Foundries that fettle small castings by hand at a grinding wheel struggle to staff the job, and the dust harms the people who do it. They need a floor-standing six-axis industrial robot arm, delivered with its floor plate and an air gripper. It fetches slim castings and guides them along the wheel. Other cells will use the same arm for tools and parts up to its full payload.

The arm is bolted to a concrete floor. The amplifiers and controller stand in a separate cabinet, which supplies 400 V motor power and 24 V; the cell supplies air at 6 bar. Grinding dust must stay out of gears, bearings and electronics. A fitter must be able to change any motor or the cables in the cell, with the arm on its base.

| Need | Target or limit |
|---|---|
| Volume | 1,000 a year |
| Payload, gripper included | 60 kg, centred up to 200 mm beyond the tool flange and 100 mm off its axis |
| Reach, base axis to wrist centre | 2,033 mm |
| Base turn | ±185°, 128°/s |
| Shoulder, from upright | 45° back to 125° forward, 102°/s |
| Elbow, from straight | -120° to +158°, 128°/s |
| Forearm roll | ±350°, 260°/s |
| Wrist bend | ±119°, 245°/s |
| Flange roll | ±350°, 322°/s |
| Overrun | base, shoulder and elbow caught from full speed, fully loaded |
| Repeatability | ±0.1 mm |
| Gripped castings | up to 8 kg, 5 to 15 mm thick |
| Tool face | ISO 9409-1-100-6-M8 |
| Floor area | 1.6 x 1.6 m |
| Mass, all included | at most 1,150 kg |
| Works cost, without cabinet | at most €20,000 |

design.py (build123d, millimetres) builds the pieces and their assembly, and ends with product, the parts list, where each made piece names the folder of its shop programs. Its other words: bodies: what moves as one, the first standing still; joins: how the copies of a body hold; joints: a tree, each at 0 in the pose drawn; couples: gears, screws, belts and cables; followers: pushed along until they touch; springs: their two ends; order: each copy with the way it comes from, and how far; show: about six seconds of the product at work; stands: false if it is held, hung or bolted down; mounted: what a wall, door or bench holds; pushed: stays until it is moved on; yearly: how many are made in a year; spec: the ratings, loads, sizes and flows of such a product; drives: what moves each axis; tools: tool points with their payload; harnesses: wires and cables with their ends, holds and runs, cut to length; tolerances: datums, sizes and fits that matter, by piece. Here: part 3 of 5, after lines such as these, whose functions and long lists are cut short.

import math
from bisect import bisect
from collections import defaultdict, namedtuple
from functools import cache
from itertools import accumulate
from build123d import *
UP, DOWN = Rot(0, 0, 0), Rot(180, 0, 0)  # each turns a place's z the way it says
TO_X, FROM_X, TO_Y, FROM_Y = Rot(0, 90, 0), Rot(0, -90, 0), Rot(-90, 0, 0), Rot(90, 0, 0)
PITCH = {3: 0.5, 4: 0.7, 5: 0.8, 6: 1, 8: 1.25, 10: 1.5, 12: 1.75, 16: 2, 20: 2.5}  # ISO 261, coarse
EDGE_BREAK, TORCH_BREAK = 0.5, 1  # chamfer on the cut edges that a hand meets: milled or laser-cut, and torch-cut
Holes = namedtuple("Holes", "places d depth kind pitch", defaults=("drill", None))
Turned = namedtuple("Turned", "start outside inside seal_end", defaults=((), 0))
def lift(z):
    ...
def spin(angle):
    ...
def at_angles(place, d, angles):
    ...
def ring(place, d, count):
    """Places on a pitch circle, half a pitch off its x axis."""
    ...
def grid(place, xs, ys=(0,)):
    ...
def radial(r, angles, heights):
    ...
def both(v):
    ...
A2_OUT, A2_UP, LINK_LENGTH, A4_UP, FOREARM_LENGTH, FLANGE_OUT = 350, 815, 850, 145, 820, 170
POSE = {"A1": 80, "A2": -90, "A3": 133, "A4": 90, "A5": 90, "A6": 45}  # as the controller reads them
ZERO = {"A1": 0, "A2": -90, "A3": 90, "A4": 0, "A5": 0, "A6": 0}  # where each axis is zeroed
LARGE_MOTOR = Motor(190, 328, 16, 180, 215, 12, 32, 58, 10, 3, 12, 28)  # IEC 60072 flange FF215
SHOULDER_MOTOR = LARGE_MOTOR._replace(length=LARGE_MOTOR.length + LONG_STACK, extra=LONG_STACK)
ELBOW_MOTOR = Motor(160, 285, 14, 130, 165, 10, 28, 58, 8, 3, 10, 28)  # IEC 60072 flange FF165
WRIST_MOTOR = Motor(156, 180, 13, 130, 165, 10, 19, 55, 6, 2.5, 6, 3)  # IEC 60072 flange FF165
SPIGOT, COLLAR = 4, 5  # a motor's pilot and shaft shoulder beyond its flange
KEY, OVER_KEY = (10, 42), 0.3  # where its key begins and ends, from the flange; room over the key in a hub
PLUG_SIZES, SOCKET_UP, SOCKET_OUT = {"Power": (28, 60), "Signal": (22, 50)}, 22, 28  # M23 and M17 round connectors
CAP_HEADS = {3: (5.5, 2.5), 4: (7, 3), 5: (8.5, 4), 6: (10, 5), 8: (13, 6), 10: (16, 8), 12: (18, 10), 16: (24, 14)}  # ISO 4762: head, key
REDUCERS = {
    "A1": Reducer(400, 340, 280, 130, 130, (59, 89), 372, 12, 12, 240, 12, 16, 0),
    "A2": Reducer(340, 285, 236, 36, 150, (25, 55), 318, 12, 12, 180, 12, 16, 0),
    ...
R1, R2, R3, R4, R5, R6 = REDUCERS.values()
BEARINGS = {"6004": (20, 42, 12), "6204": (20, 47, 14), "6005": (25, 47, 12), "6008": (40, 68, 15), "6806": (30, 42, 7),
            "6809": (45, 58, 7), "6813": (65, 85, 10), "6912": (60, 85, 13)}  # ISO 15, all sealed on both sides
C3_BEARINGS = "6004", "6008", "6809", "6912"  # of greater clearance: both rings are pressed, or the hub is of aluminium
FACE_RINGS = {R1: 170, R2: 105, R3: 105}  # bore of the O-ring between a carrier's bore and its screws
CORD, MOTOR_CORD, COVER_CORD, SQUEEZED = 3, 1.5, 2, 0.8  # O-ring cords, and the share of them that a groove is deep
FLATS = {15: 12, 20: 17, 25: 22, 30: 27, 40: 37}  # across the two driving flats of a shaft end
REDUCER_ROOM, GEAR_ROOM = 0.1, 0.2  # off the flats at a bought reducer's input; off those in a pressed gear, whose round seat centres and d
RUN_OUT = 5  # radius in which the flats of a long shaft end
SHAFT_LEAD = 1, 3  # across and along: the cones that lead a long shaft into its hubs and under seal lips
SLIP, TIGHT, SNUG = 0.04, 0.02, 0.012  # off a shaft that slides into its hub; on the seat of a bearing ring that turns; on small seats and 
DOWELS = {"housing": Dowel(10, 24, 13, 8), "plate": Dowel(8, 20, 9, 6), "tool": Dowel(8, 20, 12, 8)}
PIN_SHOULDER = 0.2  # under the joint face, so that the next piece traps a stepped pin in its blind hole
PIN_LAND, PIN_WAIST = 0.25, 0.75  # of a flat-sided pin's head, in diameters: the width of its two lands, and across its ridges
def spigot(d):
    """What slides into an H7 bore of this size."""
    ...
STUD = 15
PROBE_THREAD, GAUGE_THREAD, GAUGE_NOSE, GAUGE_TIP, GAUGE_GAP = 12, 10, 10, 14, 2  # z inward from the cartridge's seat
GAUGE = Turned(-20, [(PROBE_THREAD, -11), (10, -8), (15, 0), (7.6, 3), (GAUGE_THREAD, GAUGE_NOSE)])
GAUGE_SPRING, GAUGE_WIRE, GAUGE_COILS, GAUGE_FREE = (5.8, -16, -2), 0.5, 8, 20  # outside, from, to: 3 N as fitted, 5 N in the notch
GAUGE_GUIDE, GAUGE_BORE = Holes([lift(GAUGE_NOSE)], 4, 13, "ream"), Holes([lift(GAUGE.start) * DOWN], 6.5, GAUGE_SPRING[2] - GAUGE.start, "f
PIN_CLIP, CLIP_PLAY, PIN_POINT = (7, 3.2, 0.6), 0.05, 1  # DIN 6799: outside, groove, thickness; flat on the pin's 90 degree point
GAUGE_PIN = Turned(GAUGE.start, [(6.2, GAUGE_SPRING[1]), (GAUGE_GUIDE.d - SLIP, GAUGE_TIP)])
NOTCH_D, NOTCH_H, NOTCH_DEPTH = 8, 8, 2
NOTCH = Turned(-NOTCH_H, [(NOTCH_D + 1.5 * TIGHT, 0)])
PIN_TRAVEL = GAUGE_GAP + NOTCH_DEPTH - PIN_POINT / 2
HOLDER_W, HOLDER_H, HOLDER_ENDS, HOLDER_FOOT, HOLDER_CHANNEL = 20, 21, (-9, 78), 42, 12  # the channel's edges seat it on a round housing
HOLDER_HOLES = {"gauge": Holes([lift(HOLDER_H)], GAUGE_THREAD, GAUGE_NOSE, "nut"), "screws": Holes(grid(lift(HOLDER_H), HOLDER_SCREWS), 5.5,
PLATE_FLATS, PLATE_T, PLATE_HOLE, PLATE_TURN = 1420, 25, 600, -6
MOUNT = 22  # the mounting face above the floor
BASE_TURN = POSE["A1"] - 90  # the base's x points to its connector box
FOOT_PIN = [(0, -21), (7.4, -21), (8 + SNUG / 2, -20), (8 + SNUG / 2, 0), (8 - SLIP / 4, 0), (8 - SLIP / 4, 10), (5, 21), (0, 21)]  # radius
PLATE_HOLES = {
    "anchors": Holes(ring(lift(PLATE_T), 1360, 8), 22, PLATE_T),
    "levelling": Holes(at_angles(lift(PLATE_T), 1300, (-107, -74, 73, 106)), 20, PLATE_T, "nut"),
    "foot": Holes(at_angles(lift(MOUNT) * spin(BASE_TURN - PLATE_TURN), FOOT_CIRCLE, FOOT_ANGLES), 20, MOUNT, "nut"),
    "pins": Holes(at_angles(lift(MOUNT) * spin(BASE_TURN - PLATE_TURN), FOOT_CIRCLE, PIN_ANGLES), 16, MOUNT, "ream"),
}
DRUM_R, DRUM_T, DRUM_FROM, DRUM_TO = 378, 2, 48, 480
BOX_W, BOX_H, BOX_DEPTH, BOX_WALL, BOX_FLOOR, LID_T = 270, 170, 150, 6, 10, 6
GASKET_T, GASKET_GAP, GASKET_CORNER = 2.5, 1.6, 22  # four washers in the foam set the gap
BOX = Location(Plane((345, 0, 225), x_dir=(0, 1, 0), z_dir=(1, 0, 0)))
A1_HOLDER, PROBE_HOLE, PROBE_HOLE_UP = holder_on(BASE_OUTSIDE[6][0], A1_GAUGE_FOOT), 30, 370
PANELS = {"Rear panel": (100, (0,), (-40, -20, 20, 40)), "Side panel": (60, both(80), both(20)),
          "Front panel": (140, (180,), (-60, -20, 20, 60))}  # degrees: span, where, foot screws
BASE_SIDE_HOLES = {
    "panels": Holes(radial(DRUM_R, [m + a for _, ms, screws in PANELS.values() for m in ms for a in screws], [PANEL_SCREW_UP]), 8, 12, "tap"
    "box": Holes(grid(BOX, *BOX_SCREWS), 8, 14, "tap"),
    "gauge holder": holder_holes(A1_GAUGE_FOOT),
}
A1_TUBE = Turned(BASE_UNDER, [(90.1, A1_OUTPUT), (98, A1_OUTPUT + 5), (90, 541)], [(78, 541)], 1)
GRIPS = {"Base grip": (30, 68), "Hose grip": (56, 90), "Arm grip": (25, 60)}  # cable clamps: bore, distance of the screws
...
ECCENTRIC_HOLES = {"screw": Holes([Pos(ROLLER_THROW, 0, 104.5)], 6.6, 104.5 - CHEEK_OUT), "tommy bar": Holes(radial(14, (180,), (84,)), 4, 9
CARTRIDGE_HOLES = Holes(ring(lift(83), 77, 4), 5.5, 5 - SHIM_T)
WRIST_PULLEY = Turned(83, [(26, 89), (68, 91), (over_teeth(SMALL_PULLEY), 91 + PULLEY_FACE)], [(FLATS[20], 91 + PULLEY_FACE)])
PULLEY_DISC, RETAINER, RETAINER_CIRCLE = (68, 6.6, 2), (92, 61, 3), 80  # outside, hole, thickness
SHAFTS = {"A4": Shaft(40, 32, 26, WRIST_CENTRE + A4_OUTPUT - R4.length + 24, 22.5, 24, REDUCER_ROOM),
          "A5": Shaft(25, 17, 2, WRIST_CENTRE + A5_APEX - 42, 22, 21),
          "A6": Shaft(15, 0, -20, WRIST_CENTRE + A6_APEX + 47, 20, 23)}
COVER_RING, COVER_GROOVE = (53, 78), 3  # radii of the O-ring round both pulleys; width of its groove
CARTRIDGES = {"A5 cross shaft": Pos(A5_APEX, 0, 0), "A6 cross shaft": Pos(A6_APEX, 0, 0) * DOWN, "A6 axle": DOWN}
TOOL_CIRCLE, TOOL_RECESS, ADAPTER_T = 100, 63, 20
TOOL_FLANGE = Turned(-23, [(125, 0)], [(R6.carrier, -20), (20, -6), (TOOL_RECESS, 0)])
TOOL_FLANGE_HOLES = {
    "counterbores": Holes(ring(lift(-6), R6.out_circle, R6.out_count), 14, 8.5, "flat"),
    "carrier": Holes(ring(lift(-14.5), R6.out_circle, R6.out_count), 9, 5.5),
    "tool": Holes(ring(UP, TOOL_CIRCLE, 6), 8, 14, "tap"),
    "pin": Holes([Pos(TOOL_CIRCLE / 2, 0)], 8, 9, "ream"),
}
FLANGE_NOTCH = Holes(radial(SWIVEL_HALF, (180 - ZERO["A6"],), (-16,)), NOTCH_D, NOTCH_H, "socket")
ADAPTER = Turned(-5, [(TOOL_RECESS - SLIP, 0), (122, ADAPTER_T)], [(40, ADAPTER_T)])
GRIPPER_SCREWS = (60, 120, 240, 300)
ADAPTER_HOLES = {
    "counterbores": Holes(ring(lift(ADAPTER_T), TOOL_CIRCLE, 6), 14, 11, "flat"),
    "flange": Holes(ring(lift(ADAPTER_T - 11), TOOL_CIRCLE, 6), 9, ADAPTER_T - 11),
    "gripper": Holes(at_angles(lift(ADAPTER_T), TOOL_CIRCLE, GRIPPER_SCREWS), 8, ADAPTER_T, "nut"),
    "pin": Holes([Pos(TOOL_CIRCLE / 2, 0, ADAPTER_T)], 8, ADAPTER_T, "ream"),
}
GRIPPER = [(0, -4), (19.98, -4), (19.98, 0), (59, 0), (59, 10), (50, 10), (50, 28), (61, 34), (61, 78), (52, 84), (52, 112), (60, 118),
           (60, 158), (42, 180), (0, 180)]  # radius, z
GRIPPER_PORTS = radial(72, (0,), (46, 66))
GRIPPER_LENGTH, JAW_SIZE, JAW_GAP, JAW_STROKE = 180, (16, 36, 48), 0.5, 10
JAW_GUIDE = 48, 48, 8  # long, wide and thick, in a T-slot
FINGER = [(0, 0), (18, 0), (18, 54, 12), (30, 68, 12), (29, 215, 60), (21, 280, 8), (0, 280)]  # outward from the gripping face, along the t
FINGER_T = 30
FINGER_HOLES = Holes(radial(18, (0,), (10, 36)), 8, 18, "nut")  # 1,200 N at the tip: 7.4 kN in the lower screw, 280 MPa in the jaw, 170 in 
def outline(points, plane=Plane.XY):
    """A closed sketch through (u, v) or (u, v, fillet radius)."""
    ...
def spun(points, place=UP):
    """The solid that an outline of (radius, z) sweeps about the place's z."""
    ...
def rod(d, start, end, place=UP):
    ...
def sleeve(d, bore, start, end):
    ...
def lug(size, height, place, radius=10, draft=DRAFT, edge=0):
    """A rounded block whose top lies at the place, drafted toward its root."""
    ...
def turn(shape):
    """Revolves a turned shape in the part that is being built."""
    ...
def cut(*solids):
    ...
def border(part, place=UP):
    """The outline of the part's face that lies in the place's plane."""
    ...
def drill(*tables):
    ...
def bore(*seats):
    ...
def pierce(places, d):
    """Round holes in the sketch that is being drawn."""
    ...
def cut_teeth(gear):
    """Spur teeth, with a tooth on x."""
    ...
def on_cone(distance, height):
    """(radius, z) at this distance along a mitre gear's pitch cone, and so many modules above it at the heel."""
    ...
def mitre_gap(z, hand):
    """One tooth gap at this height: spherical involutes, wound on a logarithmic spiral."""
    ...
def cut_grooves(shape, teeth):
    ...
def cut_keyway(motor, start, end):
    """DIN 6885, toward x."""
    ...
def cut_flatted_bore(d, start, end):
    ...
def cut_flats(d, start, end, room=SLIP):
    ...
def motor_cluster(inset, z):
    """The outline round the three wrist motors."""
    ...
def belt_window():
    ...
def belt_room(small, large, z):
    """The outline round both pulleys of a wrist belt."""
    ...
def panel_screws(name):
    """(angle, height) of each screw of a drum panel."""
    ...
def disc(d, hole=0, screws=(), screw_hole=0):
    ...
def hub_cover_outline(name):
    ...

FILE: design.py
def make_shoulder_cover():
    with BuildPart() as cover:
        extrude(hub_cover_outline("shoulder"), COVER_T)
        drill(SHOULDER_COVER_HOLES)
    return cover.part


def make_elbow_cover():
    with BuildPart() as cover:
        extrude(hub_cover_outline("elbow"), COVER_T)
    return cover.part


def motor_plate_outline():
    with BuildSketch() as sketch:
        add(motor_cluster(0, 0))
        pierce([WRIST_MOTORS["A4"], WRIST_MOTORS["A5"]], WRIST_MOTOR.pilot + MOTOR_SLIDE)
        pierce([WRIST_MOTORS["A6"]], MOTOR_PLATE_SEATS["A6 pilot"].cored)
    return sketch.sketch


def make_motor_plate():
    with BuildPart() as plate:
        extrude(motor_plate_outline(), MOTOR_PLATE_T, dir=(0, 0, 1))
        chamfer(border(plate).edges() + border(plate, lift(MOTOR_PLATE_T)).edges(), EDGE_BREAK)
        bore(*MOTOR_PLATE_SEATS.values())
        drill(*MOTOR_PLATE_HOLES.values())
    return plate.part


def window_cover_outline():
    with BuildSketch() as sketch:
        RectangleRounded(*WINDOW_COVER, 11)
        pierce(grid(UP, WINDOW_SCREWS), 5.5)
    return sketch.sketch


def make_belt_cover():
    with BuildPart() as cover:
        extrude(window_cover_outline(), COVER_T)
    return cover.part


def shim_outline():
    return disc(CARTRIDGE.outside[-1][0], 66.5, CARTRIDGE_HOLES.places, CARTRIDGE_HOLES.d)


def make_cartridge_shim():
    with BuildPart() as shim:
        extrude(shim_outline(), SHIM_T)
    return shim.part


def make_pulley_disc():
    with BuildPart() as washer:
        extrude(disc(*PULLEY_DISC[:2]), PULLEY_DISC[2])
    return washer.part


def retainer_outline():
    return disc(*RETAINER[:2], ring(UP, RETAINER_CIRCLE, 4), 5.5)


def make_bearing_retainer():
    with BuildPart() as retainer:
        extrude(retainer_outline(), RETAINER[2])
    return retainer.part


def make_resolver_board():
    with BuildPart() as board:
        with BuildSketch():
            Rectangle(*BOARD_SIZE)
            pierce(grid(UP, *BOARD_SCREWS), 3.2)
        extrude(amount=BOARD_T)
    return board.part

# ================================================================ milled from bar
def make_gauge_holder():
    (nose, end), under = HOLDER_ENDS, HOLDER_H - GAUGE_NOSE
    with BuildPart() as holder:
        extrude(outline([(nose, under), (HOLDER_FOOT, under), (HOLDER_FOOT, 0), (end, 0), (end, HOLDER_H), (nose, HOLDER_H)], Plane.XZ), HOLDER_W / 2, both=True)
        Box(4 * end, HOLDER_CHANNEL, 2, mode=Mode.SUBTRACT)
        drill(*HOLDER_HOLES.values())
    return holder.part


def make_finger():
    with BuildPart() as finger:
        extrude(outline(FINGER, Plane.XZ), FINGER_T / 2, both=True)
        drill(FINGER_HOLES)
    return finger.part


# ================================================================ turned pieces
def make_a1_guide_tube():
    with BuildPart() as tube:
        turn(A1_TUBE)
    return tube.part


def make_a3_guide_tube():
    with BuildPart() as tube:
        turn(A3_TUBE)
    return tube.part


def make_zeroing_cartridge():
    with BuildPart() as cartridge:
        turn(GAUGE)
        cut_flats(15, GAUGE.outside[1][1], 0)
        drill(GAUGE_GUIDE, GAUGE_BORE)
    return cartridge.part


def pin_contour():
    """(radius, z) of a zeroing pin from its point to its head, without the clip's groove."""
    (head, neck), (d, tip) = GAUGE_PIN.outside
    return [(PIN_POINT / 2, tip), (d / 2, tip - (d - PIN_POINT) / 2), (d / 2, neck), (head / 2, neck), (head / 2, GAUGE_PIN.start)]


def make_zeroing_pin():
    with BuildPart() as pin:
        revolve(outline([(0, GAUGE_TIP), *pin_contour(), (0, GAUGE_PIN.start)], Plane.XZ), axis=Axis.Z)
        cut(sleeve(*PIN_CLIP[:2], GAUGE_NOSE - CLIP_PLAY, GAUGE_NOSE + PIN_CLIP[2]))
    return pin.part


def make_zeroing_spring():
    d, start, end = GAUGE_SPRING
    with BuildPart() as spring:
        extrude(disc(d, d - 2 * GAUGE_WIRE), end - start)
    return spring.part


def make_zeroing_notch():
    with BuildPart() as notch:
        turn(NOTCH)
        extrude(outline([(0, -NOTCH_DEPTH), (NOTCH_DEPTH + 1, 1), (-NOTCH_DEPTH - 1, 1)], Plane.YZ), NOTCH_D, both=True, mode=Mode.SUBTRACT)
    return notch.part


def make_a1_wheel():
    with BuildPart() as wheel:
        turn(A1_WHEEL)
        drill(WHEEL_HOLES["A1"])
        cut_teeth(A1_WHEEL_TEETH)
    return wheel.part


def make_a3_wheel():
    with BuildPart() as wheel:
        turn(A3_WHEEL)
        drill(WHEEL_HOLES["A3"])
        cut_teeth(A3_WHEEL_TEETH)
    return wheel.part


def make_a1_pinion():
    with BuildPart() as pinion:
        turn(A1_PINION)
        cut_keyway(LARGE_MOTOR, COLLAR, A1_PINION_TEETH.end)
        cut_teeth(A1_PINION_TEETH)
    return pinion.part


def make_a2_pinion():
    with BuildPart() as pinion:
        turn(A2_PINION)
        cut_keyway(SHOULDER_MOTOR, COLLAR, KEY[1] + 1)
        drill(A2_PINION_HOLE)
        cut_teeth(A2_PINION_TEETH)
    return pinion.part


def make_a3_pinion():
    with BuildPart() as pinion:
        turn(A3_PINION)
        cut_keyway(ELBOW_MOTOR, COLLAR, KEY[1] + 1)
        drill(SET_SCREW_HOLES["A3 pinion"])
        cut_teeth(A3_PINION_TEETH)
    return pinion.part


def make_motor_pulley(name="Motor pulley"):
    shape = MOTOR_PULLEYS[name]
    with BuildPart() as pulley:
        turn(shape)
        cut_keyway(WRIST_MOTOR, COLLAR, shape.inside[0][1])
        drill(SET_SCREW_HOLES[name])
        cut_grooves(shape, LARGE_PULLEY)
    return pulley.part


def make_long_motor_pulley():
    return make_motor_pulley("Long motor pulley")


def make_shaft_pulley(shape, shaft, teeth, set_screw=None):
    with BuildPart() as pulley:
        turn(shape)
        cut_flatted_bore(shaft, shape.start, shape.inside[0][1])
        cut_grooves(shape, teeth)
        if set_screw:
            drill(set_screw)
    return pulley.part


def make_a4_pulley():
    return make_shaft_pulley(A4_PULLEY, SHAFTS["A4"].d, LARGE_PULLEY, SET_SCREW_HOLES["A4 pulley"])


def make_a5_pulley():
    return make_shaft_pulley(A5_PULLEY, SHAFTS["A5"].d, LARGE_PULLEY, SET_SCREW_HOLES["A5 pulley"])


def make_wrist_pulley():
    return make_shaft_pulley(WRIST_PULLEY, 20, SMALL_PULLEY)


def make_coupling():
    with BuildPart() as coupling:
        turn(COUPLING)
        cut_flatted_bore(SHAFTS["A6"].d, 0, COUPLING.inside[0][1])
        cut_keyway(WRIST_MOTOR, MOTOR_FACE - KEY[1] - 1, COUPLING_END)
        drill(SET_SCREW_HOLES["Coupling"])
    return coupling.part


def make_drive_shaft(axis):
    s, (across, along) = SHAFTS[axis], SHAFT_LEAD
    r, hole = s.d / 2, s.bore / 2
    with BuildPart() as shaft:
        revolve(outline([(hole, s.start), (r - across, s.start), (r, s.start + along), (r, s.end - along), (r - across, s.end), (hole, s.end)], Plane.XZ), axis=Axis.Z)
        with BuildSketch(Plane.YZ):
            for end, length in ((s.start, s.rear_flats), (s.end, s.front_flats)):
                with Locations(*[(y, end) for y in both((FLATS[s.d] - s.room) / 2 + RUN_OUT)]):
                    SlotCenterToCenter(2 * length, 2 * RUN_OUT, rotation=90)
        extrude(amount=s.d, both=True, mode=Mode.SUBTRACT)
    return shaft.part


def make_a4_shaft():
    return make_drive_shaft("A4")


def make_a5_shaft():
    return make_drive_shaft("A5")


def make_a6_shaft():
    return make_drive_shaft("A6")


def make_bevel_shaft():
    with BuildPart() as shaft:
        turn(BEVEL_SHAFT)
        cut_flats(20, WRIST_PULLEY.start, BEVEL_SHAFT.outside[-1][1])
        cut_flats(MITRE_BORE, BEVEL_FRONT, BEVEL_BACK, GEAR_ROOM)
        drill(BEVEL_SHAFT_HOLE)
    return shaft.part


def make_bevel_hub(shape, shaft, start):
    with BuildPart() as hub:
        turn(shape)
        cut_flatted_bore(shaft, start, shape.inside[-1][1])
        cut_flats(MITRE_BORE, BEVEL_FRONT, shape.outside[0][1], GEAR_ROOM)
    return hub.part


def make_large_bevel():
    return make_bevel_hub(LARGE_BEVEL, SHAFTS["A5"].d, LARGE_BEVEL.inside[0][1])


def make_small_bevel():
    return make_bevel_hub(SMALL_BEVEL, SHAFTS["A6"].d, BEVEL_FRONT)


def make_bearing_cartridge():
    with BuildPart() as cartridge:
        turn(CARTRIDGE)
        drill(CARTRIDGE_HOLES)
    return cartridge.part


def make_bearing_spacer():
    with BuildPart() as spacer:
        turn(BEARING_SPACER)
    return spacer.part


def make_roller_eccentric():
    with BuildPart() as post:
        turn(ROLLER_ECCENTRIC)
        drill(*ECCENTRIC_HOLES.values())
    return post.part


def make_tool_flange():
    with BuildPart() as flange:
        turn(TOOL_FLANGE)
        drill(*TOOL_FLANGE_HOLES.values(), FLANGE_NOTCH)
    return flange.part


def make_gripper_adapter():
    with BuildPart() as adapter:
        turn(ADAPTER)
        drill(*ADAPTER_HOLES.values())
    return adapter.part


# ================================================================ bought: servo motors, z from the flange to the rear cap
def along_motor(m, share):
    """From the flange, as a share of the basic motor's length; a longer stack sets back all that lies behind it."""
    return share * (m.length - m.extra) + m.extra * (share > 0.5)


def motor_zones(m):
    """Where stator, brake, rear bearing and resolver begin and end."""
    return [(round(along_motor(m, a)), round(along_motor(m, b))) for a, b in ((0.14, 0.58), (0.61, 0.76), (0.78, 0.84), (0.86, 0.95))]


def motor_sockets(m):
    return [Pos(m.side / 2, 0, round(along_motor(m, z))) * TO_X for z in (0.66, 0.88)]


def make_motor_case(m):
    half, (*_, rear, resolver) = m.side / 2, motor_zones(m)
    with BuildPart() as case:
        for start, end, inset in ((0, 0.14, 0), (0.14, 0.56, 2), (0.56, 0.76, 0), (0.76, 0.79, 5), (0.79, 1, 0)):  # shields, stator pack, cap
            with BuildSketch(Plane.XY.offset(along_motor(m, start))) as shell:
                Rectangle(m.side - 2 * inset, m.side - 2 * inset)
                chamfer(shell.vertices(), m.side * 0.2)
                fillet(shell.vertices(), 10)
                pierce(ring(UP, m.circle, 4), 2.2 * m.screw)
            extrude(amount=along_motor(m, end) - along_motor(m, start))
        chamfer(case.faces().sort_by(Axis.Z)[-1].edges(), 3)
        with BuildSketch():
            RectangleRounded(m.side, m.side, 28)
            pierce(ring(UP, m.circle, 4), round(2.4 * m.screw) / 2)
        extrude(amount=m.flange)
        add([rod(spigot(m.pilot), -SPIGOT, 0), rod(26, m.length, m.length + m.cap)])
        for place in ring(lift(m.length), 0.72 * m.side, 4):  # the cap's four sunk screws
            cut(place * sleeve(12, 8.5, -5, 0), place * hexagon(4, -3, 0))
        room, hole, seat = 0.68 * half, m.shaft / 2 + 4.5, m.shaft + 4
        cut(spun([(0, -SPIGOT), (hole, -SPIGOT), (hole, 4), (seat, 4), (seat, 4 + rear[1] - rear[0]), (room, 4 + rear[1] - rear[0]), (room, rear[0]),
                  (seat, rear[0]), (seat, resolver[1]), (0, resolver[1])]))
        drill(Holes(motor_sockets(m), 16, 9, "flat"))
        if m in (LARGE_MOTOR, SHOULDER_MOTOR):
            cut(sleeve(m.pilot + 2, m.pilot - 2 * SQUEEZED * MOTOR_CORD, -SPIGOT / 2 - 1, -SPIGOT / 2 + 1))
    return case.part


def make_motor_rotor(m):
    stator, brake, rear, resolver = motor_zones(m)
    with BuildPart() as rotor:
        turn(Turned(-m.reach, [(m.shaft - SLIP / 2, -COLLAR), (m.shaft + 8, 4.1 + rear[1] - rear[0]), (m.shaft + 14, stator[0] + 12),
                               (0.4 * m.side - 1.5, stator[1] - 12), (m.shaft + 8, brake[0]), (0.55 * m.side, brake[0] + 5), (m.shaft + 8, resolver[1] - 2)]))
        with BuildSketch(Plane.YZ.offset(m.shaft / 2 - 3)):
            with Locations((0, -sum(KEY) / 2)):
                SlotOverall(KEY[1] - KEY[0], m.key - SLIP / 2, rotation=90)
        extrude(amount=3 + m.rise)
        drill(Holes([lift(-m.reach) * DOWN], m.thread, 24))
    return rotor.part


def make_motor_stator(m):
    (start, end), outer, inner = motor_zones(m)[0], 0.34 * m.side, 0.2 * m.side
    return spun([(inner, start + 12), (inner + 3, start + 12), (inner + 3, start, 4), (outer - 4, start, 4), (outer - 4, start + 12), (outer, start + 12),
                 (outer, end - 12), (outer - 4, end - 12), (outer - 4, end, 4), (inner + 3, end, 4), (inner + 3, end - 12), (inner, end - 12)])


def make_motor_brake(m):
    start, end = motor_zones(m)[1]
    return sleeve(0.68 * m.side, m.shaft + 12, start + 5.3, end)


def make_motor_resolver(m):
    return sleeve(2 * m.shaft + 8, m.shaft + 9, *motor_zones(m)[3])


def make_motor_bearing(m):
    start, end = motor_zones(m)[2]
    return sleeve(2 * m.shaft + 8, m.shaft + 8.1, 0, end - start)


def make_angled_socket(d):
    with BuildPart() as socket:
        add([rod(16, -8, 0), lug((d + 4, d + 4), 4, lift(4), 4, 0), spun([(0, 0), (d / 2 + 1, 0), (d / 2 + 1, SOCKET_UP + d / 2 + 2, 6), (0, SOCKET_UP + d / 2 + 2)])])
        add(rod(d - 5, 0, SOCKET_OUT, lift(SOCKET_UP) * TO_X))
    return socket.part


def make_plug(d, length):
    with BuildPart() as plug:
        turn(Turned(-10, [(d, 12), (d - 4, length - 16), (d - 2, length - 4), (d - 9, length)], [(d - 5, 0)]))
    return plug.part


# ================================================================ bought: cycloidal reducers, z from the output face; discs, pins and seals are not drawn
def main_bearing(r):
    """Outside diameter, width and both places of a reducer's angular-contact bearings."""
    width = round(r.length / 6)
    return round(0.4 * r.carrier + 0.6 * r.pilot), width, (round(r.length / 8) + 2, r.length - 6 - width)


def case_holes(r):
    return Holes(ring(lift(r.flange[1]), r.circle, r.count), 1.1 * r.screw, r.flange[1] - r.flange[0], "flat")


def output_holes(r):
    places = ring(DOWN, r.out_circle, r.out_count)
    return Holes(places, 1.1 * r.out_screw, r.length) if r.sunk else Holes(places, r.out_screw, 1.7 * r.out_screw)


def make_reducer_case(r):
    d, width, places = main_bearing(r)
    end = max(r.length - 6, r.flange[1])
    with BuildPart() as case:
        turn(Turned(5, [(spigot(r.pilot), r.flange[0]), (r.d, r.flange[1]), (spigot(r.pilot), end)][:2 + (end > r.flange[1])],
                    [(d, places[0] + width), (r.carrier + 2, places[1]), (d, end)]))
        drill(case_holes(r))
        if r is R5:
            drill(case_holes(r)._replace(d=9.2, depth=5.5))
        if r in FACE_RINGS:
            cut(sleeve(r.pilot + 2, r.pilot - 2 * SQUEEZED * CORD, r.flange[1] + 6, r.flange[1] + 10))
    return case.part


def eccentric(r):
    """The steps of an input shaft up to the end of its eccentric bearings."""
    return [(r.bore - SLIP, round(0.3 * r.length)), (r.bore + 10, round(0.7 * r.length))]


def make_reducer_carrier(r):
    with BuildPart() as carrier:
        (_, start), (d, end) = eccentric(r)
        turn(Turned(0, [(spigot(r.carrier), r.length)], [(r.bore + 0.1, start - 0.1), (d + 2, end + 0.1)] * (r is not R2) + [(r.bore + 0.1, r.length)]))
        drill(output_holes(r))
        if r.sunk:
            drill(Holes(ring(lift(r.length), r.out_circle, r.out_count), 1.8 * r.out_screw, r.sunk, "flat"))
        if r is R2:
            drill(Holes(ring(lift(r.length), 2 * CRANK_R, 3), 36.1, r.length - CRANK_START, "flat"))
        if r in FACE_RINGS:
            cut(sleeve(FACE_RINGS[r] + 2 * CORD + 1, FACE_RINGS[r] - 1, 0, SQUEEZED * CORD))
    return carrier.part


def make_reducer_bearing(r):
    d, width, _ = main_bearing(r)
    return sleeve(d, r.carrier + 0.1, 0, width)


def input_holes(axis):
    _, end, circle, count = INPUTS[axis]
    return Holes(ring(lift(end), circle, count), 6, 13)


def make_reducer_input(axis):
    r = REDUCERS[axis]
    with BuildPart() as shaft:
        if axis in INPUTS:
            hole, end, *_ = INPUTS[axis]
            turn(Turned(8, [*eccentric(r), (r.bore - SLIP, end)], [(hole, end)]))
            drill(input_holes(axis))
        elif axis == "A2":  # one of three crankshafts
            turn(Turned(CRANK_START + 0.1, [(36, CRANK_TEETH.start), (CRANK_TEETH.module * (CRANK_TEETH.teeth + 2), CRANK_TEETH.end)]))
            cut_teeth(CRANK_TEETH)
        elif axis == "A4":
            turn(Turned(2, [*eccentric(r), (r.bore - SLIP, r.length)], [(30, r.length)]))
            cut_flatted_bore(SHAFTS["A4"].d, R4.length - SHAFTS["A4"].front_flats - 1, R4.length)
        elif axis == "A5":
            turn(Turned(4, [*eccentric(r), (r.bore - SLIP, 35), (20 - SLIP, 55.5)]))
            cut_flats(*INPUT_FLATS[axis], REDUCER_ROOM)
            drill(A5_INPUT_HOLE)
        else:
            turn(Turned(4, [*eccentric(r), (r.bore - SLIP, r.length), (25 - SLIP, 108)]))
            cut_flats(*INPUT_FLATS[axis], REDUCER_ROOM)
    return shaft.part


# ================================================================ bought: standard parts
def cut_socket(flats, top, depth):
    with BuildSketch(Plane.XY.offset(top)) as socket:
        RegularPolygon(flats / 2, 6, major_radius=False)
    extrude(socket.sketch, -depth, mode=Mode.SUBTRACT)


def hexagon(flats, start, end):
    with BuildPart() as prism:
        with BuildSketch(Plane.XY.offset(start)):
            RegularPolygon(flats / 2, 6, major_radius=False)
        extrude(amount=end - start)
    return prism.part


def make_screw(standard, d, length):
    shank = [(0, -length), (d / 2 - 0.5, -length), (d / 2, 0.5 - length), (d / 2, 0)]
    with BuildPart() as screw:
        if standard == "ISO4762":
            head, key = CAP_HEADS[d]
            add(spun(shank + [(head / 2, 0), (head / 2, 0.9 * d), (head / 2 - 0.1 * d, d), (0, d)]))
            cut_socket(key, d, 0.55 * d)
        elif standard == "ISO7380":
            add(spun(shank + [(0.875 * d, 0), (0.875 * d, 0.1 * d), (0.68 * d, 0.36 * d), (0.38 * d, 0.55 * d), (0, 0.55 * d)]))
            cut_socket(d / 2 + 1, 0.55 * d, 0.35 * d)
        elif standard == "ISO10642":
            add(spun(shank[:3] + [(d / 2, -0.62 * d), (1.12 * d, 0), (0, 0)]))
            cut_socket(0.6 * d, 0, 0.4 * d)
        elif standard == "ISO4026":
            add(spun(shank + [(0, 0)]))
            cut_socket(d / 2, 0, 2.3)
        else:
            add([spun(shank + [(0, 0)]), hexagon(1.5 * d, 0, 0.625 * d)])
    return screw.part


def make_anchor_nut():
    with BuildPart() as nut:
        add(hexagon(30, 0, 18))
        cut(rod(20, 0, 18))
    return nut.part


def make_pin(d, length):
    with BuildPart() as pin:
        turn(Turned(0, [(d, length)]))
    return pin.part


def cut_pin_sides(d, start, end):
    """Leaves a diamond with two lands on x, which gives way along y."""
    edge = [(-1, PIN_LAND), (0, PIN_WAIST), (1, PIN_LAND), (1, 2), (-1, 2)]
    for side in both(d / 2):
        extrude(outline([(x * d / 2, y * side) for x, y in edge], Plane.XY.offset(start)), end - start, dir=(0, 0, 1), mode=Mode.SUBTRACT)


def make_flat_sided_pin(d, length, sunk, head):
    with BuildPart() as pin:
        turn(Turned(0, [(d + SNUG, sunk - PIN_SHOULDER), (head - SLIP / 2, length)]))
        cut_pin_sides(head, sunk - PIN_SHOULDER, length)
    return pin.part


def make_foot_pin(flattened):
    with BuildPart() as pin:
        revolve(outline(FOOT_PIN, Plane.XZ), axis=Axis.Z)
        if flattened:
            cut_pin_sides(PLATE_HOLES["pins"].d, 0, FOOT_PIN[-1][1])
    return pin.part


def make_mitre_gear(hand):
    """A right-hand gear has a gap on x at its heel, a left-hand gear a tooth."""
    toe, under = MITRE_CONE - MITRE_FACE, math.sqrt(2)
    gap = Solid.make_loft([mitre_gap(z, hand) for z in range(19, 35, 3)])
    with BuildPart() as gear:
        revolve(outline([(0, BEVEL_FRONT), (toe * under - BEVEL_FRONT, BEVEL_FRONT), on_cone(toe, MITRE_ADDENDUM), on_cone(MITRE_CONE, MITRE_ADDENDUM),
                         (MITRE_CONE * under - BEVEL_BACK, BEVEL_BACK), (0, BEVEL_BACK)], Plane.XZ), axis=Axis.Z)
        cut_flatted_bore(MITRE_BORE, BEVEL_FRONT, BEVEL_BACK)
        cut(*[spin((k + (hand < 0) / 2) * 360 / MITRE_TEETH) * gap for k in range(MITRE_TEETH)])
    return gear.part


def make_oil_plug():
    with BuildPart() as plug:
        turn(Turned(-11, [(16, -1)]))
        cut_socket(8, -1, 5)
    return plug.part


def make_bearing_ring(number, outer):
    hole, d, width = BEARINGS[number]
    race, ball = hole + 0.32 * (d - hole), 0.28 * (d - hole)
    with BuildPart() as bearing_ring:
        with BuildSketch(Plane.XZ):
            inner, mode = (race + 0.1, Mode.SUBTRACT) if outer else (hole, Mode.ADD)
            with Locations((inner / 2, 0)):
                Rectangle(((d if outer else race) - inner) / 2, width, align=Align.MIN)
            if hole > 25:  # the row of balls goes with the inner ring
                with Locations(((d + hole) / 4, width / 2)):
                    Circle(ball / 2 + 0.05 * outer, mode=mode)
        revolve(axis=Axis.Z)
    return bearing_ring.part


def make_shaft_seal(d, outside, width):
    """As it sits in its bore and on its shaft; the oil is toward z."""
    shares = [(0.93, 0), (1, 0.1), (1, 1), (0.74, 1), (0.74, 0.3), (0.3, 0.3), (0.3, 0.95), (0.18, 0.95), (0, 0.72), (0.16, 0.3), (0.18, 0)]
    return spun([((d + a * (outside - d)) / 2, b * width) for a, b in shares])


def make_o_ring(hole, cord):
    with BuildPart() as seal:
        with BuildSketch(Plane.XZ):
            with Locations(((hole + cord) / 2, 0)):
                Circle(cord / 2)
        revolve(axis=Axis.Z)
    return seal.part


def make_cover_ring():
    path = belt_room(*COVER_RING, CHEEK_OUT + SQUEEZED * COVER_CORD / 2).wire()
    with BuildPart() as seal:
        with BuildSketch(Plane(path @ 0, z_dir=path % 0)):
            Circle(COVER_CORD / 2)
        sweep(path=path)
    return seal.part


def make_belt_cover_gasket():
    with BuildPart() as gasket:
        with BuildSketch():
            add(window_cover_outline())
            add(belt_window(), mode=Mode.SUBTRACT)
        extrude(amount=WINDOW_GASKET_T)
    return gasket.part


def make_clinch_nut():
    return spun([(3, -0.9), (CLINCH_HOLE / 2, -0.9), (CLINCH_HOLE / 2, 0), (5.5, 0), (5.5, 4), (3, 4)])


def make_stem_buffer():
    return spun([(0, -7), (3.5, -7), (4.25, -5), (4.25, 0), (10, 0), (10, 4, 2), (0, 4)])


def make_buffer(b):
    return spun([(0, -STUD), (b.stud / 2, -STUD), (b.stud / 2, 0), (b.d / 2, 0), (b.d / 2, b.length, 4), (0, b.length)])


def make_pin_clip():
    d, groove, thick = PIN_CLIP
    with BuildPart() as clip:
        with BuildSketch():
            add(disc(d, groove))
            with Locations((d / 2, 0)):
                Rectangle(d, 0.85 * groove, mode=Mode.SUBTRACT)
        extrude(amount=thick)
    return clip.part


def make_gauge_cap():
    top, rim = GAUGE.start, GAUGE.outside[0][1]
    return spun([(0, top - 3), (7.5, top - 3, 1), (7.5, rim), (PROBE_THREAD / 2, rim), (PROBE_THREAD / 2, top), (4, top), (4, top - 1), (0, top - 1)])


def make_blanking_plug():
    r = PROBE_HOLE / 2
    return spun([(0, -6), (r - 1, -6), (r + 0.25, -3), (r + 0.25, 0), (r + 3, 0), (r + 3, 2, 1), (0, 2)])


def make_belt(teeth, span):
    """Round two equal pulleys, at the origin and at span along x."""
    r = teeth * BELT_PITCH / (2 * math.pi)
    land, count = over_teeth(teeth) / 2, round(span / BELT_PITCH)
    spots = [Pos(k * BELT_PITCH, 0) * spin(a) for k in range(1, count) for a in both(90)]
    spots += [Pos(x, 0) * spin(a + k * 360 / teeth) for x, a in ((0, 90), (span, -90)) for k in range(teeth // 2 + 1)]
    with BuildPart() as belt:
        with BuildSketch():
            with Locations((span / 2, 0)):
                SlotCenterToCenter(span, 2 * (r + BELT_BACK))
                SlotCenterToCenter(span, 2 * land, mode=Mode.SUBTRACT)
            with Locations(*spots):
                Polygon(*[(land + 0.1 - depth, -along) for along, depth in BELT_TOOTH], align=None)
        extrude(amount=BELT_W)
    return belt.part


def make_cable_grip(name):
    hole, screws = GRIPS[name]
    with BuildPart() as grip:
        with BuildSketch():
            SlotCenterToCenter(screws, 20)
            pierce(grid(UP, both(screws / 2)), 6.6)
        extrude(amount=6)
        add([rod(hole + 14, 0, GRIP_H), rod(hole + 3.4, -5, 0)])  # the collar lines the hole under it
        cut(rod(hole, -5, GRIP_H))
    return grip.part


def make_hose_clamp():
    centre = lift(HOSE_UP - COLUMN_UNDER) * TO_X
    with BuildPart() as clamp:
        with BuildSketch():
            SlotCenterToCenter(2 * CLAMP_SCREWS[1], 22)
            pierce(grid(UP, CLAMP_SCREWS), 6.6)
        extrude(amount=4)
        add([lug((30, 22), 24, lift(24), 3, 0), rod(HOSE_D + 8, -18, 18, centre)])
        cut(rod(HOSE_D, -18, 18, centre))
    return clamp.part


def make_arm_clamp():
    hole, centre = GRIPS["Arm grip"][0], lift(ARM_CLAMP_UP) * TO_X
    with BuildPart() as clamp:
        add([rod(24, 0, 3), rod(14, 0, ARM_CLAMP_UP), rod(hole + 10, -12, 12, centre)])
        cut(rod(hole, -12, 12, centre), rod(8, 0, 16))
    return clamp.part


def make_earth_bar():
    with BuildPart() as bar:
        with BuildSketch():
            Rectangle(*EARTH_BAR[:2])
            pierce(grid(UP, EARTH_BAR_SCREWS), 5.5)
        extrude(amount=EARTH_BAR[2])
        drill(Holes(grid(lift(EARTH_BAR[2]), [(k - EARTH_WAYS // 2) * EARTH_PITCH for k in range(EARTH_WAYS)]), 4, 10, "flat"))
    return bar.part


def make_cable_clip():
    eye = Pos(0, -CLIP_REACH)
    with BuildPart() as clip:
        with BuildSketch():
            SlotCenterPoint((0, -CLIP_REACH / 2), (0, 0), 13)
            pierce([UP], 8.4)
        extrude(amount=CLIP_T)
        add(rod(CLIP_BORE + 6, 0, CLIP_W, eye))
        cut(rod(CLIP_BORE, 0, CLIP_W, eye))
    return clip.part


def make_motor_connector():
    with BuildPart() as housing:
        with BuildSketch():
            RectangleRounded(113, 43, 4)
            pierce(grid(UP, *MOTOR_SOCKET_SCREWS), 4.5)
        extrude(amount=4)
        add([lug((93, 43), 29, lift(29), 4, 0), lug((84, 34), 14, UP, 3, 0)])
        cut(lug((86, 36), 14, lift(29), 3, 0))
    return housing.part


def make_panel_fitting(thread, outside, d=12):
    with BuildPart() as fitting:
        add([rod(thread, -12, 0), hexagon(thread + 4, 0, 5), rod(d, 5, outside)])
        drill(Holes([lift(outside)], 2 * d / 3, 10, "flat"))
    return fitting.part


def make_air_block():
    with BuildPart() as block:
        with BuildSketch():
            RectangleRounded(28, 62, 4)
            pierce(grid(UP, (0,), both(24)), 6.6)
        extrude(amount=6)
        add(lug((28, 34), 26, lift(26), 3, 0))
        add([rod(14, -22, 22, Pos(0, y, AIR_PORT_UP) * TO_X) for y in AIR_PORTS])
    return block.part


def make_gripper_body():
    with BuildPart() as gripper:
        revolve(outline(GRIPPER, Plane.XZ), axis=Axis.Z)
        drill(Holes(at_angles(lift(GRIPPER_LENGTH), TOOL_CIRCLE + 8, GRIPPER_SCREWS), 26, GRIPPER_LENGTH - 10, "flat"),
              Holes(at_angles(lift(10), TOOL_CIRCLE, GRIPPER_SCREWS), 9, 10, "flat"))
        for depth, size in ((0, (130, JAW_SIZE[1], 32)), (20, (130, *JAW_GUIDE[1:])), (28, (96, JAW_SIZE[1], 8))):  # the jaws' guideway
            with Locations((0, 0, GRIPPER_LENGTH - depth)):
                Box(*(side + 0.1 for side in size), mode=Mode.SUBTRACT)
        add([rod(13, -22, 0, port) for port in GRIPPER_PORTS])
    return gripper.part


def make_gripper_jaw():
    thick, wide, high = JAW_SIZE
    with BuildPart() as jaw:
        extrude(outline([(0, -16), (18 + thick, -16), (18 + thick, high), (18, high), (18, 0.5), (0, 0.5)], Plane.XZ), wide / 2, both=True)
        with Locations((JAW_GUIDE[0] / 2, 0, -20)):
            Box(*JAW_GUIDE)
        extrude(outline([(-36, -32), (36, -32), (36, -23), (0, -23), (0, -24.6), (-36, -24.6)], Plane.XZ.offset(0.5)), wide / 2 - 0.5)  # rack
        drill(Holes([lift(0.5) * p * lift(thick) for p in FINGER_HOLES.places], 8.4, thick, "flat"))
    return jaw.part


PLATE = spin(PLATE_TURN)
COLUMN = lift(MOUNT)
BASE = COLUMN * spin(BASE_TURN)
LINK = COLUMN * SHOULDER * spin(-POSE["A2"])
ARM = LINK * Pos(LINK_LENGTH, 0) * spin(-POSE["A3"])
FORK = ARM * Pos(FOREARM_LENGTH, A4_UP) * Rot(POSE["A4"], 0, 0)
SWIVEL = FORK * spin(-POSE["A5"])
TOOL = SWIVEL * TO_X * lift(FLANGE_OUT) * spin(POSE["A6"])

TRAY, LID, BELTS = COLUMN * lift(COLUMN_UNDER - TRAY_T), BASE * BOX * lift(BOX_DEPTH + GASKET_GAP), ARM * ARM_REAR
SHOULDER_COVER, ELBOW_COVER = (LINK * Pos(hub.x, 0, hub.level) for hub in HUBS.values())

# ================================================================ parts list, places and order of assembly
ORANGE, BLACK, GREY = "#f57a1c paint", "#16161a paint", "#9aa5a6 paint"
A356, S235, ALLOY, C45, AL6061 = "aluminium A356", "mild steel S235", "alloy steel 42CrMo4", "steel C45", "aluminium 6061-T6"
SCREW_NAMES = {"ISO4762": "Cap screw", "ISO7380": "Button screw", "ISO4026": "Set screw", "ISO4017": "Hexagon bolt", "ISO10642": "Countersunk screw"}
pieces, makers, places, bodies = {}, {}, defaultdict(list), defaultdict(list)
joins, joints, couples, springs, order, plugs, motors = [], [], [], [], [], {}, {}


def point(place, *xyz):
    return [round(v, 4) for v in (place * Pos(*xyz or (0, 0, 0))).position]


def way(place, *xyz):
    return [round(v, 7) for v in (place * Pos(*xyz or (0, 0, 1))).position - place.position]


def facing(place, other):
    """The place turned about its z until its x looks at the other."""
    seen = (place.inverse() * other).position
    return place * spin(math.degrees(math.atan2(seen.Y, seen.X)))


def threads(holes, male=False):
    return [{"male": male, "d": holes.d, "pitch": holes.pitch or PITCH[holes.d], "from": point(p), "to": point(p, 0, 0, -holes.depth)} for p in holes.places]


def made(name, maker, material, finish, **more):
    makers[name], pieces[name] = (maker,), {"folder": name.lower().replace(" ", "_"), "material": material, "finish": finish, **more}


def bought(name, maker, sold_as, **more):
    makers[name], pieces[name] = maker, {"bought": sold_as, **more}


def put(name, on, *where):
    """Places copies of a piece on a body, and gives their names."""
    names = [f"{name}-{len(places[name]) + k + 1}" for k in range(len(where))]
    places[name] += where
    bodies[on] += names
    return names


def step(names, side=None, travel=60):
    return {"put": names, "from": way(side), "travel": travel} if side else {"put": names}


def group(name, *steps):
    order.append({"group": name, "steps": list(steps)})
    return ["@" + name]


def pressed(names, *into):
    joins.extend([name, other, "press"] for name in names for other in into)
    return names


def bonded(names, *into):
    """With retaining compound."""
    joins.extend([name, other, "glue"] for name in names for other in into)
    return names


def sideways(names, where, travel, hub):
    """Steps for copies under an overhang: each comes in from the side, toward the hub's axis."""
    return [{"put": [name], "path": [way(place, 0, 0, travel), way(facing(hub, place), 200, 0, 0)]} for name, place in zip(names, where)]


def screws(d, length, on, where, grip=0, standard="ISO4762", travel=0, hub=None):
    """Screws whose heads lie grip above these places: one step for each direction."""
    name, by_way = f"{SCREW_NAMES[standard]} M{d}x{length}", defaultdict(list)
    bought(name, (make_screw, standard, d, length), f"{standard} M{d}x{length}")
    for place in where:
        by_way[tuple(way(place))] += put(name, on, place * lift(grip))
    if hub:
        return sideways(*by_way.values(), where, length + 5, hub)
    return [{"put": names, "from": list(side), "travel": travel or length + 5} for side, names in by_way.items()]


def on_frame(frame, holes):
    return [frame * place for place in holes.places]


def bearing(number, place, shaft, housing, fits=(pressed, pressed)):
    """A sealed ball bearing between (body, copy) of a shaft and of a housing; a roller's outer ring has a body only.
    A ring that a press could reach only through the balls is bonded."""
    names = []
    for ring_name, (on, *seat), fitted in zip(("inner", "outer"), (shaft, housing), fits):
        name, (hole, d, width) = f"Bearing {number} {ring_name}", BEARINGS[number]
        clearance = " C3" if number in C3_BEARINGS else ""
        sold_as = f"BEARING {number}" if hole <= 25 and not clearance else f"ball bearing {number}-2RS{clearance}, {hole} x {d} x {width}"
        bought(name, (make_bearing_ring, number, ring_name == "outer"), sold_as, material="bearing steel 100Cr6", finish="steel")
        names += fitted(put(name, on, place), *seat)
    return names


def hinge(name, on, place, moves=None, **more):
    joints.append({"name": name, "type": "hinge", "on": on, "moves": moves or name, "at": point(place), "axis": way(place), **more})


def couple(follows, drive, follower, driver, **more):
    couples.append({"follows": follows, "drive": drive, "between": [follower, driver], **more})


def servo(axis, size, on, place, rotor, plug_way, turning=None):
    """A servo motor with its two sockets; the plugs point along plug_way. Gives the steps that start its group."""
    m, sold_as, kilograms = MOTOR_SIZES[size]
    unit = []
    for part, maker, share, material, finish, body_name, where, tapped in (
            ("case", make_motor_case, 0.26, "aluminium", "#1d1c22 paint", on, [place], Holes(motor_sockets(m), 16, 9, pitch=1.5)),
            ("rotor", make_motor_rotor, 0.25, "steel", "steel", turning or f"{axis} rotor", [rotor], Holes([lift(-m.reach) * DOWN], m.thread, 24)),
            ("stator", make_motor_stator, 0.36, "copper", "copper", on, [place], None),
            ("brake", make_motor_brake, 0.09, "steel", "blackened steel", on, [place], None),
            ("resolver", make_motor_resolver, 0.01, "steel", "brass", on, [place], None),
            ("bearing", make_motor_bearing, 0.015, "steel", "steel", on, [place * lift(z) for z in (4, motor_zones(m)[2][0])], None)):
        bought(f"{size} motor {part}", (maker, m), sold_as, material=material, finish=finish, grams=round(1000 * kilograms * share),
               **({"threads": threads(tapped)} if tapped else {}))
        unit += put(f"{size} motor {part}", body_name, *where)
    motors[axis], sockets = unit[:2], []
    for kind, seat in zip(PLUG_SIZES, motor_sockets(m)):
        seat = facing(place * seat, Pos(*plug_way) * place * seat)
        sockets += put(f"{kind} socket", on, seat)
        mouth = seat * Pos(SOCKET_OUT, 0, SOCKET_UP) * TO_X
        plugs[axis, kind] = sockets[-1], put(f"{kind} plug", on, mouth)[0], mouth * lift(PLUG_SIZES[kind][1])
    return step(unit), step(sockets, place * TO_X, 20)


def reducer(axis, case, carrier, inputs):
    """A reducer: (body, place) of its case, of its carrier and of each input shaft."""
    r, (sold_as, kilograms), unit = REDUCERS[axis], REDUCER_NAMES[axis], []
    tapped = input_holes(axis) if axis in INPUTS else A5_INPUT_HOLE if axis == "A5" else None
    for part, maker, share, finish, where, holes in (
            ("case", (make_reducer_case, r), 0.36, "blackened steel", [case], None),
            ("carrier", (make_reducer_carrier, r), 0.48, "steel", [carrier], None if r.sunk else output_holes(r)),
            ("bearing", (make_reducer_bearing, r), 0.04, "chrome", [(case[0], case[1] * lift(z)) for z in main_bearing(r)[2]], None),
            ("input", (make_reducer_input, axis), 0.08 / len(inputs), "steel", inputs, tapped)):
        bought(f"{axis} reducer {part}", maker, sold_as, material="hardened steel", finish=finish, grams=round(1000 * kilograms * share),
               **({"threads": threads(holes)} if holes else {}))
        unit += [put(f"{axis} reducer {part}", *spot)[0] for spot in where]
    return unit


def o_ring(hole, cord, on, place):
    bought(f"O-ring {hole}", (make_o_ring, hole, cord), f"ORING {hole}x{cord}", material="rubber NBR")
    return put(f"O-ring {hole}", on, place)


def stretched(names):
    return {"put": names, "in_place": "opened"}  # a closed ring, stretched over its pilot


def reducer_rings(r, case, carrier, place):
    """One O-ring on the case's pilot, one in the carrier's face."""
    return (stretched(o_ring(r.pilot - 5, CORD, case, place * lift(r.flange[1] + 8))),
            step(o_ring(FACE_RINGS[r], CORD, carrier, place * lift(SQUEEZED * CORD / 2)), place * DOWN))


def motor_ring(place):
    return stretched(o_ring(LARGE_MOTOR.pilot - 3, MOTOR_CORD, "column", place * lift(-SPIGOT / 2)))


def with_clinch_nuts(name, on, frame, holes):
    """A sheet with a nut pressed into the far side of each hole."""
    sheet, backs = put(name, on, frame), [p * lift(-holes.depth) * DOWN for p in on_frame(frame, holes)]
    return group(name.lower(), step(sheet), step(pressed(put("Clinch nut", on, *backs), *sheet), backs[0], 15))


def earth_screw(length, on, place):
    return *fittings("Earth lock washer", on, [place]), *screws(6, length, on, [place], LOCK_WASHER_T + 1)


def hub_screws(name, length):
    d, seats = HUBS[name].reducer.out_screw, [p * lift(-3) for p in on_frame(LINK, LINK_HOLES[f"{name} spot faces"])]
    return step(put(f"Washer M{d}", "link", *seats), LINK), *screws(d, length, "link", seats, WASHERS[d][2])


def dowels(kind, where, into):
    """A round pin, which centres, and a flat-sided one, whose lands stand square to the line between them."""
    first, second = (p * lift(-DOWELS[kind].sunk) for p in where)
    pins = put(f"{kind.capitalize()} pin", "forearm", first) + put(f"Flat-sided {kind} pin", "forearm", facing(second, first) * spin(90))
    return step(pressed(pins, into), BELTS)


def set_screws(name, on, place):
    return screws(6, 6, on, on_frame(place, SET_SCREW_HOLES[name]), 6 - SET_SCREW_HOLES[name].depth, "ISO4026")


def fittings(name, on, where, travel=30, into=()):
    return [step(pressed(put(name, on, place), *into), place, travel) for place in where]


def notch(on, frame, holes, into):
    return fittings("Zeroing notch", on, [frame * holes.places[0] * lift(NOTCH_H - holes.depth)], into=[into])[0]


def gauge(axis, on, seat):
    """A zeroing cartridge with its sprung pin, under a cap."""
    name, place, (_, head, floor) = f"{axis} zeroing pin", seat * DOWN, GAUGE_SPRING
    cartridge, spring, pin = put("Zeroing cartridge", on, place), put("Zeroing spring", on, place * lift(head)), put("Zeroing pin", name, place)
    clip = put("Pin clip", name, place * lift(GAUGE_NOSE))
    joins.append([*clip, *pin, "snap"])
    joints.append({"name": name, "type": "slide", "on": on, "moves": name, "at": point(place), "axis": way(place), "range": [0, PIN_TRAVEL],
                   "after": {axis: ZERO[axis] - POSE[axis]}})
    springs.append({"copy": spring[0], "from": [on, point(place, 0, 0, floor)], "to": [name, point(place, 0, 0, head)]})
    unit = group(f"{axis} gauge", step(cartridge), step(spring, seat, 30), step(pin, seat, 40), step(clip, place * FROM_X, 15))
    return step(unit, seat, 30), step(put("Gauge cap", on, place), seat, 15)


def gauge_holder(on, place):
    return *fittings("Gauge holder", on, [place]), *screws(5, 30, on, on_frame(place, HOLDER_HOLES["screws"]), standard="ISO10642")


def mitre_gear(hub, on, place):
    """A gear pressed on its hub: a right-hand one on a shaft, or a left-hand one against a shim. Gives the hub's copy and the steps."""
    names, hand = put(hub, on, place), "Right" if hub == "Bevel shaft" else "Left"
    shim = [step(put("Gear shim", on, place * lift(BEVEL_BACK)), place * DOWN)] if hand == "Left" else []
    return names[0], [step(names), *shim, step(pressed(put(f"{hand} mitre gear", on, place), *names), place * DOWN)]


def mitre_hub(hub, on, place, number, seat, housing, fit=pressed):
    name, steps = mitre_gear(hub, on, place)
    return group(f"{on} gear", *steps, step(bearing(number, seat, (on, name), housing, (pressed, fit)), place))


def shaft_group(axis, hub, place, number, z, housing):
    """A shaft bonded and clamped in its hub, with the hub's bearing; it slides into the hub before it."""
    name = f"{axis} shaft"
    names = put(hub, name, place)
    unit = group(name, step(names), step(bearing(number, BELTS * lift(z), (name, *names), housing, (pressed, bonded)), place * DOWN, 80),
                 step(bonded(put(name, name, place * DOWN), *names), place * DOWN), *set_screws(hub, name, place))
    return step(unit, BELTS, SHAFTS[axis].end + 100)


def cable_grip(name, on, place, screw, travel=60):
    return step(put(name, on, place), place, travel), *screws(6, screw, on, grid(place, both(GRIPS[name][1] / 2)), 6, travel=travel)


def belt(name, teeth, span, on, place):
    length = 2 * span + teeth * BELT_PITCH
    bought(name, (make_belt, teeth, span), f"timing belt T10, {BELT_W} wide, endless, {length} long", material="rubber", finish="black rubber",
           grams=round(0.06 * length), flexible=True)
    return step(put(name, on, place * lift((PULLEY_FACE - BELT_W) / 2)), place)


def wrist_pulley(on, place):
    top = place * lift(WRIST_PULLEY.outside[-1][1])
    return step(put("Wrist pulley", on, place), place), step(put("Pulley disc", on, top), place), *screws(6, 12, on, [top], PULLEY_DISC[2], "ISO7380")


def cross_shaft(name, shaft_at):
    """A bevel shaft on two bearings in its cartridge, screwed into the fork over a shim."""
    place = FORK * CARTRIDGES[name]
    cartridge, (shaft, steps) = put("Bearing cartridge", "fork", place), mitre_gear("Bevel shaft", name, shaft_at)
    inner, outer = (bearing("6004", place * lift(z), (name, shaft), ("fork", cartridge[0])) for z in (CARTRIDGE.start, CARTRIDGE.inside[1][1]))
    unit = group(name, step(cartridge), step(inner, place * DOWN), step(group(f"{name} gear", *steps), place * DOWN, 90),
                 step(put("Bearing spacer", name, place), place), step(outer, place))
    wound_in = step(unit, place, 80) | {"lead": MITRE_LEAD, "at": point(place)}
    return *fittings("Cartridge shim", "fork", [place * lift(CHEEK_OUT)]), wound_in, *screws(5, 16, "fork", on_frame(place, CARTRIDGE_HOLES))


def tension_roller(axis):
    """A ball bearing inside the wrist belt, on an eccentric that its screw clamps to the cheek."""
    name, place = f"{axis} roller", FORK * CARTRIDGES[f"{axis} cross shaft"] * ROLLER_SCREW * spin(90) * Pos(-ROLLER_THROW, 0)
    post, seat, top = put("Roller eccentric", "fork", place), place * lift(ROLLER_ECCENTRIC.outside[0][1]), on_frame(place, ECCENTRIC_HOLES["screw"])
    unit = group(name, step(post), step(bearing("6204", seat, ("fork", *post), (name,)), place))
    hinge(name, "fork", seat * lift(7))
    return step(unit, place), *fittings("Roller washer", "fork", top), *screws(6, 40, "fork", top, 1.6, "ISO7380")


def side_cover(axis, place):
    unit = group(f"{axis} side cover", step(put("Side cover", "fork", place)), step(put("Cover ring", "fork", place), place * DOWN))
    return step(unit, place)


def drum_panels(name):
    """The front and rear panels bring the straps that join all four; the side panels come off by themselves."""
    (span, middles, foot), steps = PANELS[name], []
    for panel in (BASE * spin(middle) for middle in middles):
        heads = [panel * p for a, z in panel_screws(name) for p in radial(DRUM_R + DRUM_T, [a], [z])]
        names, seams = put(name, "base", panel), screws(8, 10, "base", heads[len(foot):], standard="ISO7380")
        if name != "Side panel":
            names, seams = group(name.lower(), step(names), *[step(put("Seam strap", "base", p := panel * spin(a)), p * FROM_X) for a in both(span / 2)], *seams), []
        steps += [step(names, panel * TO_X, 350), *screws(8, 12, "base", heads[:len(foot)], standard="ISO7380"), *seams]
    return steps


MOTOR_SIZES = {
    "Large": (LARGE_MOTOR, "AC servo motor 400 V, 22 Nm, 13.5 A, 3800 rpm, with 24 V brake, resolver and oil seal", 27),
    "Shoulder": (SHOULDER_MOTOR, "AC servo motor 400 V, 30 Nm, 15.5 A, 3200 rpm, with 24 V brake, resolver and oil seal", 34),
    "Elbow": (ELBOW_MOTOR, "AC servo motor 400 V, 11 Nm, 7 A, 3800 rpm, with 24 V brake and resolver", 15),
    "Wrist": (WRIST_MOTOR, "AC servo motor 400 V, 4.8 Nm, 3.5 A, 3800 rpm, with 24 V brake and resolver", 8),
}
REDUCER_NAMES = {
    "A1": ("hollow cycloidal reducer 400, 59 to 1, 3100 Nm, with main bearings and seal", 76),
    "A2": ("two-stage cycloidal reducer 340, 42 pins, 4900 Nm, with main bearings and seal", 60),
    "A3": ("hollow cycloidal reducer 246, 39 to 1, 1400 Nm, with main bearings and seal", 21),
    "A4": ("hollow cycloidal reducer 170, 69 to 1, 420 Nm, with main bearings, greased and sealed", 8.5),
    "A5": ("flat cycloidal reducer 140, 87 to 1, 270 Nm, with main bearings, greased and sealed", 3.6),
    "A6": ("cycloidal reducer 122, 67 to 1, 122 Nm, with main bearings, greased and sealed", 3.5),
}
